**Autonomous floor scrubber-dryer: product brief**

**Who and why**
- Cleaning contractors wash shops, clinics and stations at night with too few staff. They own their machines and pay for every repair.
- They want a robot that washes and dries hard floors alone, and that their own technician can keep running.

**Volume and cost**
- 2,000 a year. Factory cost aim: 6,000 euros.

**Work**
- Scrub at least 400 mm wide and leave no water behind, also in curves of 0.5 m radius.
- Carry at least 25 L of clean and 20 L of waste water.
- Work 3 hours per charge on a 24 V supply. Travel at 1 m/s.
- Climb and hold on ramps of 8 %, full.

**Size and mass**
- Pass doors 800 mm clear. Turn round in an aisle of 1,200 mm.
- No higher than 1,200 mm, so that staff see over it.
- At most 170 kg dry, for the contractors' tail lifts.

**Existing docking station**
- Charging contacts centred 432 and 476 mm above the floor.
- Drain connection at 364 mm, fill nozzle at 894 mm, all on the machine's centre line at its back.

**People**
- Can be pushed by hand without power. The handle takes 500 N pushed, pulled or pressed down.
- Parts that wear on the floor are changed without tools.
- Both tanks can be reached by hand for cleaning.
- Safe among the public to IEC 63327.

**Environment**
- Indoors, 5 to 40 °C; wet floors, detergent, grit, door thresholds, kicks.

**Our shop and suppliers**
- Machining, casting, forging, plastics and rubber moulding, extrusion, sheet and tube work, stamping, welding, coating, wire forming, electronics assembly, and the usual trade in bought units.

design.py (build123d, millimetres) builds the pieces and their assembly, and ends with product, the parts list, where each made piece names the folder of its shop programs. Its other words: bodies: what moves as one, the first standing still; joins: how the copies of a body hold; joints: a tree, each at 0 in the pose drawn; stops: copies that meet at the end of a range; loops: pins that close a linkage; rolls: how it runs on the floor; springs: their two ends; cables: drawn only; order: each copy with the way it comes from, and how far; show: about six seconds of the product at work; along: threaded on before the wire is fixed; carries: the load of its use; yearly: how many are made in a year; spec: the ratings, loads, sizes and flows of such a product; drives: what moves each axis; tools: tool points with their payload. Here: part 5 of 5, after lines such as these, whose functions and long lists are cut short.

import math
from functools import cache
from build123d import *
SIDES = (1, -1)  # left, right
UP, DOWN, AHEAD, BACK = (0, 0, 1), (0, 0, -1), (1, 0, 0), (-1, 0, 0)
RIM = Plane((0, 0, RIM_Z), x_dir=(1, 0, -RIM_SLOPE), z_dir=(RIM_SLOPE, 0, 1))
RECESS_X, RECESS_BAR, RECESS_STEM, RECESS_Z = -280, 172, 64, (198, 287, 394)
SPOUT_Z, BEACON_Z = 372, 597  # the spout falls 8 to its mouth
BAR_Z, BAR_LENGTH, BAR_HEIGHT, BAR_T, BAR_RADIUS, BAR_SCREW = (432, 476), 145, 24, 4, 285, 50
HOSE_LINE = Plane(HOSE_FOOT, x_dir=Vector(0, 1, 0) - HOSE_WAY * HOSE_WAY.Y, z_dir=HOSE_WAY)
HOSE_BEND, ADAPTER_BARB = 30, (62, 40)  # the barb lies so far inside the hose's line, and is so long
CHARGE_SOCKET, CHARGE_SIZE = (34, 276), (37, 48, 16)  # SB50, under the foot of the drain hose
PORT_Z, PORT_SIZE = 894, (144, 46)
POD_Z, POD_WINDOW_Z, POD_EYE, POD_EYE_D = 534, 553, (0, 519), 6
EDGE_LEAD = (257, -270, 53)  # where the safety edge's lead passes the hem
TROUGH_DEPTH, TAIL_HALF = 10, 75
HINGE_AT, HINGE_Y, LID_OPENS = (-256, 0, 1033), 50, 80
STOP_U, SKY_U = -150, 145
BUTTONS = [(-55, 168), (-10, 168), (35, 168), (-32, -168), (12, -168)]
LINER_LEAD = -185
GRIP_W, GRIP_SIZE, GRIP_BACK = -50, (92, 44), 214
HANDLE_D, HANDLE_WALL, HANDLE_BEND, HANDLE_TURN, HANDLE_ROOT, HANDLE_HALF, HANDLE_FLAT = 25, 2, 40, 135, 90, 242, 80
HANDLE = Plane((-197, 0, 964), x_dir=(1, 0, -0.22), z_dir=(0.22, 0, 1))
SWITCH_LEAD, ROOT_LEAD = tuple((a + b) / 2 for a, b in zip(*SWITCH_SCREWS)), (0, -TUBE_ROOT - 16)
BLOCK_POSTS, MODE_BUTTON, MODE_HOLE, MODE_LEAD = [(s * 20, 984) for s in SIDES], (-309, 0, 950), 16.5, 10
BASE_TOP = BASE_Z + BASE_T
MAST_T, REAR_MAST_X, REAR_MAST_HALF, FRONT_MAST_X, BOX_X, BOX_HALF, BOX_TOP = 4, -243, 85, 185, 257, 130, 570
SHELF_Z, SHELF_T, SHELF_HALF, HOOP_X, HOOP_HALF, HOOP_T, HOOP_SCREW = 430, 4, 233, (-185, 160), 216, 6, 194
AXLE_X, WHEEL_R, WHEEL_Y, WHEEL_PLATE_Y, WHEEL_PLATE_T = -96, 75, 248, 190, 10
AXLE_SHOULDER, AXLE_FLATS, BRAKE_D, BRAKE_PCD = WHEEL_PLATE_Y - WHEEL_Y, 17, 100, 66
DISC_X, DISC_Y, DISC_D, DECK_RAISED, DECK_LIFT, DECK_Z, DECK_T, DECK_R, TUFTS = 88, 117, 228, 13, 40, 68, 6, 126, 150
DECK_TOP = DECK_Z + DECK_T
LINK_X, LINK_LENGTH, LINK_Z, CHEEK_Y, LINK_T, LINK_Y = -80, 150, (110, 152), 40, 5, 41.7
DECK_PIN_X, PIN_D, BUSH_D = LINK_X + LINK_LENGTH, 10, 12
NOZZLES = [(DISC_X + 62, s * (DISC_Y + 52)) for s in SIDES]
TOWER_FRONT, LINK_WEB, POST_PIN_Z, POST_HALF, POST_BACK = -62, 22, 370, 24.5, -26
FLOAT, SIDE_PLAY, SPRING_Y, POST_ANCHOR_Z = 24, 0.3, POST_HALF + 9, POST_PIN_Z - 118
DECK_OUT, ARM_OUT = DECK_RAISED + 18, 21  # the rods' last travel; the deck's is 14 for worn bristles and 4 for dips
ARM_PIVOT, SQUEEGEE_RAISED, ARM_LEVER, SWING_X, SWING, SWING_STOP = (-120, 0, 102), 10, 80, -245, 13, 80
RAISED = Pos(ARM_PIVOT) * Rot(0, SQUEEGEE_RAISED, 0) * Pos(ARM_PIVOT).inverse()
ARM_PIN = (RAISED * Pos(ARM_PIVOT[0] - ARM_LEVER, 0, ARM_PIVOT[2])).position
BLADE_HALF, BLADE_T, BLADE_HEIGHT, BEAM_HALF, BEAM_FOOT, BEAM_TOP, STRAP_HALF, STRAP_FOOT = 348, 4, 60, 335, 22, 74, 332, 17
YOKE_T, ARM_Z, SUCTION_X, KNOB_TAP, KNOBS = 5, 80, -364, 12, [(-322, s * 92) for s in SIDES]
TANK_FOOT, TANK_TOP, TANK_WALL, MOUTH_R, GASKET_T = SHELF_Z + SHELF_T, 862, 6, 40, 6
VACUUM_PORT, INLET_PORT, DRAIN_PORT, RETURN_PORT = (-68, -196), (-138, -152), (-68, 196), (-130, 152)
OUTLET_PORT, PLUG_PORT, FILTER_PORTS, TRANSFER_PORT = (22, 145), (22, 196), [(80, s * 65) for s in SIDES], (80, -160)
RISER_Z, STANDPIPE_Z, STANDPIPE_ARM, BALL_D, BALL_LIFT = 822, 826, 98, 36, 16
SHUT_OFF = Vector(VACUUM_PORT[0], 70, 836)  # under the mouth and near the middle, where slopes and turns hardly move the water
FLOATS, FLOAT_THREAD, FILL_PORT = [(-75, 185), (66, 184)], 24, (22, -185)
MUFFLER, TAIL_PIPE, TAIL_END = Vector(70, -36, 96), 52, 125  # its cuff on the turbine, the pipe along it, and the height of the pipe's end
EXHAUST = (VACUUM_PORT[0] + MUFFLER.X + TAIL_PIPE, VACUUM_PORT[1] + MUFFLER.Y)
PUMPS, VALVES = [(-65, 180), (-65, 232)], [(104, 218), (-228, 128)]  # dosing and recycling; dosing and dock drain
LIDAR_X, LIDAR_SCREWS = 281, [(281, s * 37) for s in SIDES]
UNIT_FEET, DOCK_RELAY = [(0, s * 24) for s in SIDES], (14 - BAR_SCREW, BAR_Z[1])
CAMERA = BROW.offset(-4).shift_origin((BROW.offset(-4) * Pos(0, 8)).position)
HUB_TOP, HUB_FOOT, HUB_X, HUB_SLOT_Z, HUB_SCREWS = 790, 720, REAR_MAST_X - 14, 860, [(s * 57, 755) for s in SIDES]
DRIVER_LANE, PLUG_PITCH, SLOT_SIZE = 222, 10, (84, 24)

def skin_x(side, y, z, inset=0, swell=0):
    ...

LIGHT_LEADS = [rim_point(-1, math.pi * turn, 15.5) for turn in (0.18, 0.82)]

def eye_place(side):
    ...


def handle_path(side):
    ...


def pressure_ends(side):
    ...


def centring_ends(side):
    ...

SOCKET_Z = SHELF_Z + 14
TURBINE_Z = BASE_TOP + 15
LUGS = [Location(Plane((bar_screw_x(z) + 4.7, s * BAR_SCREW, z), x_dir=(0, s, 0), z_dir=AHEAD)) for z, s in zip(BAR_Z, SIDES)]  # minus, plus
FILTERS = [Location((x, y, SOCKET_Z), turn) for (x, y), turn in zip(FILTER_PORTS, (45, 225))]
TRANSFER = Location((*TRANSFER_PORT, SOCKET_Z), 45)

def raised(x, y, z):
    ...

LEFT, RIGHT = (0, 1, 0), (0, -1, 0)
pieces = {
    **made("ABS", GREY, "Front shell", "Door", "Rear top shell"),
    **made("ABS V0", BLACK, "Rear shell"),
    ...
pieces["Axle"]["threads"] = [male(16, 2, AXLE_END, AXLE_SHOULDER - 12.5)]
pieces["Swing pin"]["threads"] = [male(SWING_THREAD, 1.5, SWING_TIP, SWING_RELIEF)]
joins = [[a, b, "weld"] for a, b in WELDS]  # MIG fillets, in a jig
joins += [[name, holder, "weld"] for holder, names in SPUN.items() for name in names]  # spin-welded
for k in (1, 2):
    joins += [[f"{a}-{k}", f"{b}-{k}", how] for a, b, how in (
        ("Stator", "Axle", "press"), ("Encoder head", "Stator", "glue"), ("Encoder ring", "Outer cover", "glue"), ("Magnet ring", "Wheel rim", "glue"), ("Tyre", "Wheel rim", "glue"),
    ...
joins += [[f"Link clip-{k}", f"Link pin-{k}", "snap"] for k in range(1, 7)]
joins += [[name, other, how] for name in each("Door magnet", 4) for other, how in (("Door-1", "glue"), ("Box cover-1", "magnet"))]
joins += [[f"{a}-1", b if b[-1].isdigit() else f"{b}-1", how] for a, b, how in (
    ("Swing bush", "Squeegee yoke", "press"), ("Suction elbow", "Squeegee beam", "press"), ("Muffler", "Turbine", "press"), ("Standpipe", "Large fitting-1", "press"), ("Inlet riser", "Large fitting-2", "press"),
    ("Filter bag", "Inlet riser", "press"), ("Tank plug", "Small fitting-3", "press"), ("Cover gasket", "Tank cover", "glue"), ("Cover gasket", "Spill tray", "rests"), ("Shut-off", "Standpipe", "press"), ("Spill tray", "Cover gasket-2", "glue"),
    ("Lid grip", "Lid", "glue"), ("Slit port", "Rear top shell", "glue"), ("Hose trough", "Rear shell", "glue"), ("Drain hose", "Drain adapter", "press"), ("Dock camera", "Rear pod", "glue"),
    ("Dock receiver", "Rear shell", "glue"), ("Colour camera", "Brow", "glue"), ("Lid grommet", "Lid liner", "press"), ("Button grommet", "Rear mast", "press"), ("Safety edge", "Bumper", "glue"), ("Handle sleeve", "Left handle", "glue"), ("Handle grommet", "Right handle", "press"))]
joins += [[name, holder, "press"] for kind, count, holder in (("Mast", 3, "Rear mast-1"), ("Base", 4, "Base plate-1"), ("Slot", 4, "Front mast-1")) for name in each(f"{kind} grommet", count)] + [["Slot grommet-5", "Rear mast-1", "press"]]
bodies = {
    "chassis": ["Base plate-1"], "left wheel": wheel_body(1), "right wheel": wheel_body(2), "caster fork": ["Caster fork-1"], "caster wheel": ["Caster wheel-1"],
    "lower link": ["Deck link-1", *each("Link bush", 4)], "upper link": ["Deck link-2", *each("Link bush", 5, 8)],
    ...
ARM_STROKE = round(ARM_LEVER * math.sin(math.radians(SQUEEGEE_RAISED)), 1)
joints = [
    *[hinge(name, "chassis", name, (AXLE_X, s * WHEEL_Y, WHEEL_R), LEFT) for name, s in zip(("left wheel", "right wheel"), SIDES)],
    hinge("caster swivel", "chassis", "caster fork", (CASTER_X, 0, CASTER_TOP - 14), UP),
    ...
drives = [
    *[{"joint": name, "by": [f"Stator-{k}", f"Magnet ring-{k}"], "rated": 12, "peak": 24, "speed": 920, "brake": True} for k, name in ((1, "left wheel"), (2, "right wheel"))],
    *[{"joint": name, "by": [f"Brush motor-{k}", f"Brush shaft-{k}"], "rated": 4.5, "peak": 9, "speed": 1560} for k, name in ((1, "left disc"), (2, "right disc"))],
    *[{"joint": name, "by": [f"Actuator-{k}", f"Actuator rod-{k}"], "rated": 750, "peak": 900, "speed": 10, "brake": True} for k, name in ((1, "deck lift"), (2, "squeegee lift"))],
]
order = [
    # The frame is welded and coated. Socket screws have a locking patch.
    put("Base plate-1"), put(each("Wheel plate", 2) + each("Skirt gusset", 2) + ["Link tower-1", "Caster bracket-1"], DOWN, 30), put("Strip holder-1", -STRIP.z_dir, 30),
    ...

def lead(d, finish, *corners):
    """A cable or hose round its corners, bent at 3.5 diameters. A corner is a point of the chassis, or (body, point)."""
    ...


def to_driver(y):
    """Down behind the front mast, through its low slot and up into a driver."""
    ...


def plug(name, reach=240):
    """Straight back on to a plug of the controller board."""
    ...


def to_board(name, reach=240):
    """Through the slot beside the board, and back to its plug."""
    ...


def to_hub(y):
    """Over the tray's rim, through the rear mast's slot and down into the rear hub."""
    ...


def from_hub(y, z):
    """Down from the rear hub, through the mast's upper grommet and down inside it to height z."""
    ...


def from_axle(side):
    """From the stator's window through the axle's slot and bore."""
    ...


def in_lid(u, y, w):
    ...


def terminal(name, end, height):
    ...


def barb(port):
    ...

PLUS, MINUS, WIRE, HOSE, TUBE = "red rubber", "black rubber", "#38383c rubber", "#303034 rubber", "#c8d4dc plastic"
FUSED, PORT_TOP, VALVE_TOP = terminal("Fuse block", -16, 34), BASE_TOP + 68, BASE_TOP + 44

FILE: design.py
ELBOW = RAISED * Location((SUCTION_X, 0, BEAM_TOP), -42) * Pos(22, 0, 16) * Rot(0, 80, 0) * Pos(-22, 0, 0)

# Supply rails:
#   24 V, 125 A: battery, main switch behind the door, main fuse in the fuse block, in 16 mm2. With the switch off, all is dead.
#   24 V, 10 A, twice: the branch fuses. Converter; controller board (fused 6.3 A), and from there the rear hub.
#   24 V, 125 A, switched: contactor, traction driver, cleaning driver (109 A with every peak at once), in 16 mm2. The battery's minus runs beside it.
#   12 V, 10 A: converter. Computer and lidar. 5 V, 3 A: the computer's USB, for the front cameras.
#   12 V and 5 V, 1 A each: the rear hub, for screen, lid cameras and dock sensors.
#   5 V, 0.5 A and 3.3 V, 0.1 A: the controller board's regulators, for its chips and the corner sensors.
#   Charging, 29 V, 30 A, fused 40 A: the two bars through the dock relay, which the rear hub closes once the robot has docked; or the socket, through no relay, which also wakes a flat battery.
#   Mean draw, 480 W: turbine throttled to 170, brushes 170, wheels 50, electronics 55, brakes and coils 20, pumps and valves 15.
# Loads and inputs:
#   Wheel motors (30 A peak), their Hall sensors and ring encoders: traction driver; one hybrid cable through each axle.
#   Brush motors (13 A peak), turbine (15 A) and both actuators (4 A, with end switches): cleaning driver; a cable each.
#   Brakes, pumps, valves and the contactor's coil: a low-side switch each on the controller board; a two-core cable each.
#   Corner sensors: inputs of the controller board, with surge clamps; the wheels stop when a sensor falls silent. Lidar, depth camera and colour camera: computer.
#   Screen, lid buttons and cameras, light strips, float switch, level probe, mode button, thumb switch, dock camera and receiver: rear hub, then its trunk and USB lead.
#   Stop circuit: the safety edge, then each contact of the stop button (its own lead and four cores of the trunk), holds one of two relays on the board.
#   Their contacts lie in series in the feed of contactor coil, brakes, pumps and valves; the microcontroller reads both channels, and cannot bridge them.
#   CAN joins computer, controller board and drivers. There is no fan: the units in the box shed their 60 W into the steel mast and the cover's slots.
# Each cable with all its cores, and each hose, is one line; plugs, most ring lugs, hose clamps, tees and cable ties are left out
cables = [
    lead(7, PLUS, (-10, -108, 398), (-9, -144, 408), (44, -140, 400), (68, -140, 345), (160, -74, 306), (158, -74, DRIVER_LANE), (262, -74, DRIVER_LANE)),
    lead(7, PLUS, (262, -86, DRIVER_LANE), (160, -86, DRIVER_LANE), (150, -150, 250), (124, -190, 275), terminal("Fuse block", 16, 34)),
    lead(7, PLUS, FUSED, (100, -200, 290), (190, -175, 300), terminal("Contactor", -14, 60)),
    lead(7, PLUS, terminal("Contactor", 14, 60), (215, -160, 325), (150, -135, 325), (140, -30, 320), *to_driver(-20)),
    lead(7, MINUS, (-2, 100, 398), (48, 101, 404), (70, 80, 375), (139, 60, 349), (144, -33, 334), *to_driver(-32)),
    *[lead(6, finish, (221, -24, z), (248, -24, z), (248, 24, z), (221, 24, z)) for finish, z in ((PLUS, 280), (MINUS, 295))],
    lead(7, PLUS, (CHARGE_SOCKET[0] + 8, CHARGE_SOCKET[1] - 24, 212), (42, 190, 212), (62, 195, 337), (128, 61, 322), (131, -140, 328), (104, -198, 230)),
    lead(7, MINUS, (CHARGE_SOCKET[0] - 8, CHARGE_SOCKET[1] - 24, 212), (26, 165, 212), (41, 124, 345), (12, 142, 412), (-10, 108, 398)),
    *[lead(7, finish, (spot * Pos(10, 0, 4.5)).position, (spot * Pos(28, 0, 4.5)).position, (-262, s * 155, z), (-262, s * 155, 540), (-262, y, 540), (-262, y, DOCK_RELAY[1] + 17))
      for finish, spot, s, z, y in zip((MINUS, PLUS), LUGS, SIDES, BAR_Z, (DOCK_RELAY[0] + 10, DOCK_RELAY[0] - 10))],
    lead(7, MINUS, (-270, DOCK_RELAY[0] + 23, BAR_Z[1]), (-285, 40, 460), (-280, 50, 425), (-225, 50, 418), (-100, 100, 408), (-18, 100, 398)),
    lead(7, PLUS, (REAR_MAST_X - 37, DOCK_RELAY[0] + 14, BAR_Z[1] - 4), (-285, -46, 419), (-215, -50, 418), (-59, -58, 412), (35, -106, 416), (47, -154, 306), (FUSED[0], FUSED[1], FUSED[2] + 1)),
    lead(4, WIRE, (REAR_MAST_X - 8, DOCK_RELAY[0] + 19, BAR_Z[1] + 17), (REAR_MAST_X - 8, -20, 600), (HUB_X, -20, HUB_FOOT)),
    lead(5, MINUS, (-10, 92, 398), (-10, 40, 402), (30, -36, 404), (130, -44, 404), (140, -120, 380), (135, -190, 270), (118, -200, 230)),
    lead(5, WIRE, (92, -202, 235), (100, -178, 240), (150, -150, 285), (170, -60, 345), (170, 140, 330), (194, 164, 300), terminal("Converter", -20, 52)),
    lead(5, WIRE, terminal("Converter", 20, 52), (234, 164, 330), (165, 150, 362), (165, 104, 362), (212, 104, 362), (212, 116, 420), (212, 116, 470), (212, 85, 470)),
    lead(5, WIRE, (96, -208, 235), (112, -190, 255), (135, -180, 300), (160, -140, 380), *to_board("Supply")),
    lead(3, WIRE, (191, -160, 235), (170, -160, 240), (165, -143, 350), *to_board("Contactor")),
    lead(7, WIRE, *from_axle(1), (-74, 136, 124), (15, 69, 162), (131, 40, 179), (166, -47, 179), (206, -48, 180), (210, -44, 252)),
    lead(7, WIRE, *from_axle(-1), (-96, -128, 184), (0, -61, 184), (210, -56, 180), (210, -56, 252)),
    *[lead(4, WIRE, (AXLE_X, s * 200, WHEEL_R + BRAKE_D / 2), (AXLE_X, s * 200, 178), (150, s * 195, 178), (204, s * 112, 176), (204, s * 112, 335), (244, s * 90, 355), *plug(name, 244)) for s, name in zip(SIDES, ("Left brake", "Right brake"))],
    lead(6, WIRE, ("deck", (DISC_X, DISC_Y, DECK_TOP + 215)), ("deck", (DISC_X, DISC_Y, DECK_TOP + 250)), (125, 100, 362), (158, 84, 345), *to_driver(84)),
    lead(6, WIRE, ("deck", (DISC_X, -DISC_Y, DECK_TOP + 215)), ("deck", (DISC_X, -DISC_Y, DECK_TOP + 250)), (137, -33, 363), (128, 24, 365), *to_driver(70)),
    lead(6, WIRE, (-30, -174, 245), (3, -151, 243), (54, -111, 356), (154, -41, 360), (171, 29, 318), *to_driver(56)),
    lead(5, WIRE, ("deck actuator", (DECK_PIN_X + 32, 0, POST_PIN_Z - 124)), ("deck actuator", (DECK_PIN_X + 32, 0, DRIVER_LANE)), *to_driver(22)),
    lead(5, WIRE, ("squeegee actuator", (-158, 0, POST_PIN_Z - 14)), (-158, 0, 416), (40, 30, 416), (158, 36, 412), *to_driver(36)),
    lead(4, WIRE, (-3, 180, 231), (15, 180, 231), (20, 150, 330), (120, 135, 392), *to_board("Dosing pump")),
    lead(4, WIRE, (-3, 232, 231), (10, 233, 255), (41, 178, 349), (151, 125, 405), *to_board("Recycling pump")),
    lead(4, WIRE, (*VALVES[0], BASE_TOP + 60), (104, 218, 330), (140, 150, 370), *to_board("Dosing valve")),
    lead(4, WIRE, (*VALVES[1], BASE_TOP + 60), (-225, 140, 303), (-144, 148, 334), (26, 134, 350), (120, 120, 382), *to_board("Drain valve")),
    lead(6, WIRE, *from_hub(-4, 418), (30, 45, 418), (110, 40, 414), (135, 104, 414), *to_board("Rear hub", 246)[1:]),
    lead(5, WIRE, *from_hub(4, 419), (-150, 60, 417), (40, 75, 418), (130, 108, 419), (170, 108, 419), (205, 108, 421), (222, 108, 480), (222, 85, 490)),
    lead(3, WIRE, (225, -50, 444), (225, -50, 436), *plug("Computer", 225)),
    lead(3, WIRE, (214, 30, 332), (216, 29, 338), (225, 20, 345), *plug("Drivers", 236)),
    lead(3, WIRE, (221, -24, 315), (238, -24, 315), (238, 24, 315), (221, 24, 315)),
    lead(4, WIRE, (LIDAR_X - 28, -8, 224), (229, -8, 224), (229, -8, 444)),
    lead(4, WIRE, CAMERA.from_local_coords((38, 0, -25)), CAMERA.from_local_coords((38, 0, -60)), (196, 38, 740), (196, 38, 560)),
    lead(3, WIRE, (266, 0, 762), (225, 0, 762), (196, 0, 700), (196, 0, 560)),
    *[lead(4, WIRE, (eye_place(s) * Pos(-32, 0, 12)).position, (eye_place(s) * Pos(-60, 0, 12)).position, (213, s * 114, 134), (213, s * 111, 317), (245, s * 65, 335), *plug(name, 246)) for s, name in zip(SIDES, ("Left sensor", "Right sensor"))],
    lead(4, WIRE, EDGE_LEAD, (240, -232, 53), (213, -107, 137), (219, -109, 310), (239, -58, 313), (217, -44, 346), *plug("Safety edge", 242)),
    lead(3, WIRE, (-307, 0, POD_WINDOW_Z), (-290, 0, POD_WINDOW_Z), (-262, -150, 590), (HUB_X, -34, 670), (HUB_X, -34, HUB_FOOT)),
    lead(3, WIRE, (skin_x(-1, 0, BEACON_Z) + 14, 0, BEACON_Z), (-285, 0, BEACON_Z), (-258, 140, 620), (HUB_X, 34, 680), (HUB_X, 34, HUB_FOOT)),
    lead(3, WIRE, Vector(MODE_BUTTON) + (22, 0, 0), (-222, 0, 950), (-196, 14, 905), *to_hub(14)),
    lead(3, WIRE, *[HANDLE.from_local_coords(spot) for spot in [(*SWITCH_LEAD, -HANDLE_D / 2), (*SWITCH_LEAD, 0)] + [handle_path(-1).position_at(run, PositionMode.LENGTH) for run in (186, 146, 116, 86, 56)] + [(*ROOT_LEAD, 0), (*ROOT_LEAD, -35)]],
         (-186, -74, 904), (-180, -26, 900), *to_hub(-26)),
    *[lead(4, WIRE, RIM.from_local_coords((u, y, -TROUGH_DEPTH)), RIM.from_local_coords((u, y, -60)), (-185, s * 85, 893), (-188, s * 33, 893), *to_hub(s * 33)) for s, (u, y) in zip(SIDES, LIGHT_LEADS)],
    *[lead(4, WIRE, (x, y, TANK_TOP + 8), (x, y, 896 + 6 * k), (-150, 150, 896 + 6 * k), (-176, 26 - 6 * k, 899 + 6 * k), *to_hub(26 - 6 * k)) for k, (x, y) in enumerate(FLOATS)],
    lead(6, WIRE, *to_hub(-18)[::-1], (-120, -18, 905), (-110, -8, 955), in_lid(LINER_LEAD + 8, -3, -82), in_lid(LINER_LEAD, -3, -60), in_lid(LINER_LEAD, -3, -24), in_lid(-150, -30, -22), in_lid(-76, -30, -12)),
    lead(4, "yellow rubber", *to_hub(7)[::-1], (-120, 10, 905), (-110, 8, 955), in_lid(LINER_LEAD, 5, -78), in_lid(LINER_LEAD, 5, -28), in_lid(STOP_U - 11, 2, -28)),
    *[lead(3, WIRE, in_lid(u, math.copysign(117, y), -16), in_lid(u, y - math.copysign(8, y), -22)) for u, y in BUTTONS],
    lead(4, WIRE, in_lid(76, 0, -14), in_lid(105, 0, -40), in_lid(SKY_U, 0, -40), in_lid(SKY_U, 0, -23)),
    lead(4, WIRE, in_lid(76, 25, -14), in_lid(150, 25, -30), in_lid(178, 0, -38), in_lid(GRIP_BACK - 20, 0, GRIP_W + 6)),
    # Hoses: suction, air, drain, dock drain, dosing, recycling and dock fill, through which the clean tank also breathes.
    # Recycled water enters each filter by its stem; the transfer port takes it from the left one to the right one, which empties into the tank.
    # The plug's hose and the dock drain are teed into the drain, and the right nozzle's hose into the left one's.
    lead(36, HOSE, ("squeegee", ELBOW.position), (-244, -122, 154), (*INLET_PORT, 345), barb(INLET_PORT)),
    lead(36, HOSE, (*VACUUM_PORT, TURBINE_Z + 140), barb(VACUUM_PORT)),
    lead(20, HOSE, barb(DRAIN_PORT), (*DRAIN_PORT, 370), (HOSE_LINE * Pos(-ADAPTER_BARB[0], 0, 100)).position, (HOSE_LINE * Pos(-ADAPTER_BARB[0], 0, ADAPTER_BARB[1])).position),
    lead(12, TUBE, barb(PLUG_PORT), (*PLUG_PORT, 355), (-22, 225, 326)),
    lead(12, TUBE, (-68, 197, 386), (-207, 160, 385), (VALVES[1][0] + 21, VALVES[1][1], 300), (VALVES[1][0] + 21, VALVES[1][1], VALVE_TOP)),
    lead(12, TUBE, (VALVES[1][0] - 21, VALVES[1][1], VALVE_TOP), (-255, 128, SPOUT_Z), (RECESS_X + 18.5, 10, SPOUT_Z)),
    lead(10, TUBE, barb(OUTLET_PORT), (*OUTLET_PORT, 350), (-102, 150, 345), (-102, 167, PORT_TOP)),
    lead(10, TUBE, (-102, 193, PORT_TOP), (-102, 190, 315), (-20, 165, 305), (83, 190, 310), (VALVES[0][0] - 21, VALVES[0][1], VALVE_TOP)),
    lead(10, TUBE, (VALVES[0][0] + 21, VALVES[0][1], VALVE_TOP), (121, 249, 298), (152, 150, 305), (*NOZZLES[0], 170), ("deck", (*NOZZLES[0], DECK_TOP + 21))),
    lead(10, TUBE, (152, 165, 168), (172, 100, 165), (172, -120, 165), ("deck", (*NOZZLES[1], 140)), ("deck", (*NOZZLES[1], DECK_TOP + 21))),
    lead(10, TUBE, barb(RETURN_PORT), (*RETURN_PORT, 360), (-112, 219, 315), (-102, 219, PORT_TOP)),
    lead(10, TUBE, (-102, 245, PORT_TOP), (-95, 236, 320), (20, 232, 340), (60, 160, 345), (*FILTER_PORTS[0], 350), barb(FILTER_PORTS[0])),
    lead(10, TUBE, (FILTERS[0] * Pos(0, -60, 15)).position, (143, 2, SOCKET_Z + 15), (143, -97, SOCKET_Z + 15), (TRANSFER * Pos(24, 0, 15)).position),
    lead(10, TUBE, barb(FILTER_PORTS[1]), (80, -65, 366), (80, -160, 366), barb(TRANSFER_PORT)),
    lead(12, TUBE, (REAR_MAST_X + 21, 0, PORT_Z), (-178, 0, PORT_Z), (-159, -89, 920), (*FILL_PORT, 938), (*FILL_PORT, TANK_TOP + 30)),
]

product = {
    "name": "Autonomous floor scrubber-dryer", "yearly": 2000, "pieces": pieces, "bodies": bodies, "joins": joins, "joints": joints, "drives": drives,
    "loops": [{"between": ["upper link", "deck"], "at": (DECK_PIN_X, 0, LINK_Z[1]), "axis": LEFT}, {"between": ["deck rod", "deck"], "at": (DECK_PIN_X, 0, LINK_Z[1]), "axis": LEFT},
              {"between": ["squeegee rod", "squeegee arm"], "at": tuple(ARM_PIN), "axis": LEFT}],
    "stops": [{"joint": "lid", "at": 0, "between": ["Lid-1", "Top ring-1"]}, {"joint": "lid", "at": LID_OPENS, "between": ["Hinge leaf-1", "Hinge post-1"]},
              *[{"joint": "squeegee swing", "at": s * SWING, "between": ["Squeegee yoke-1", "Stop screw-1"]} for s in SIDES],
              *[{"joint": name, "at": end, "between": [f"Float pin-{k}", f"Actuator post-{k}"]} for k, name in ((1, "deck float.slide"), (2, "squeegee float.slide")) for end in (0, FLOAT)]],
    "springs": [*[{"copy": f"Extension spring-{k}", "from": ["squeegee arm", raised(*centring_ends(s)[0])], "to": ["squeegee", raised(*centring_ends(s)[1])]} for k, s in enumerate(SIDES, 1)],
                *[{"copy": f"Extension spring-{k}", "from": ["chassis", tuple(pressure_ends(s)[0])], "to": ["deck actuator", tuple(pressure_ends(s)[1])]} for k, s in enumerate(SIDES, 3)]],
    "rolls": {"along": AHEAD, "wheels": [["left wheel", "Tyre-1"], ["right wheel", "Tyre-2"], ["caster wheel", "Caster wheel-1"]]},
    "cables": cables, "order": order,
    "tools": [{"on": "Shelf-1", "at": (0, 0, 640), "payload_kg": 54}],
    "carries": [{"on": ["Clean tank-1"], "newtons": 300}, {"on": ["Waste tank-1"], "newtons": 240}],
    "show": [{"move": {"deck lift": -DECK_RAISED, "squeegee lift": -ARM_STROKE}, "seconds": 1},
             {"move": {"deck lift": -DECK_OUT, "deck float.slide": DECK_OUT - DECK_RAISED, "squeegee lift": -ARM_OUT, "squeegee float.slide": ARM_OUT - ARM_STROKE}, "seconds": 0.5},
             {"move": {"roll": 700, "left disc": 1800, "right disc": 1800, "squeegee swing": 10}, "seconds": 1.5, "steady": True},
             {"move": {"roll": 1400, "left disc": 3600, "right disc": 3600, "squeegee swing": 0}, "seconds": 1.5, "steady": True},
             {"move": {"deck lift": DECK_LIFT - DECK_RAISED, "deck float.slide": 0, "squeegee lift": 0, "squeegee float.slide": 0}, "seconds": 1.2}, {"move": {"lid": 70}, "seconds": 1}],
    "spec": {"size": [828, 700, 1070], "grams": 148000, "volts": 24, "watts": 480, "run_hours": 3,  # 810 long with the squeegee down
             "flows": [{"of": "air", "in": raised(SUCTION_X, 0, BEAM_TOP - 2), "out": tuple((ELBOW * Pos(0, 0, -3)).position), "bore": 22},
                       {"of": "air", "in": tuple(MUFFLER + (*VACUUM_PORT, TURBINE_Z)), "out": (*EXHAUST, TAIL_END + 3), "bore": 30},
                       {"of": "air", "in": tuple(SHUT_OFF + (15, 0, -22)), "out": (*VACUUM_PORT, SHELF_Z - 23), "open": {"shut-off": 0}, "shut": {"shut-off": BALL_LIFT}, "bore": 8},
                       {"of": "water", "in": (*FILL_PORT, TANK_TOP + 27), "out": (*OUTLET_PORT, SHELF_Z - 23), "bore": 2}]},
}
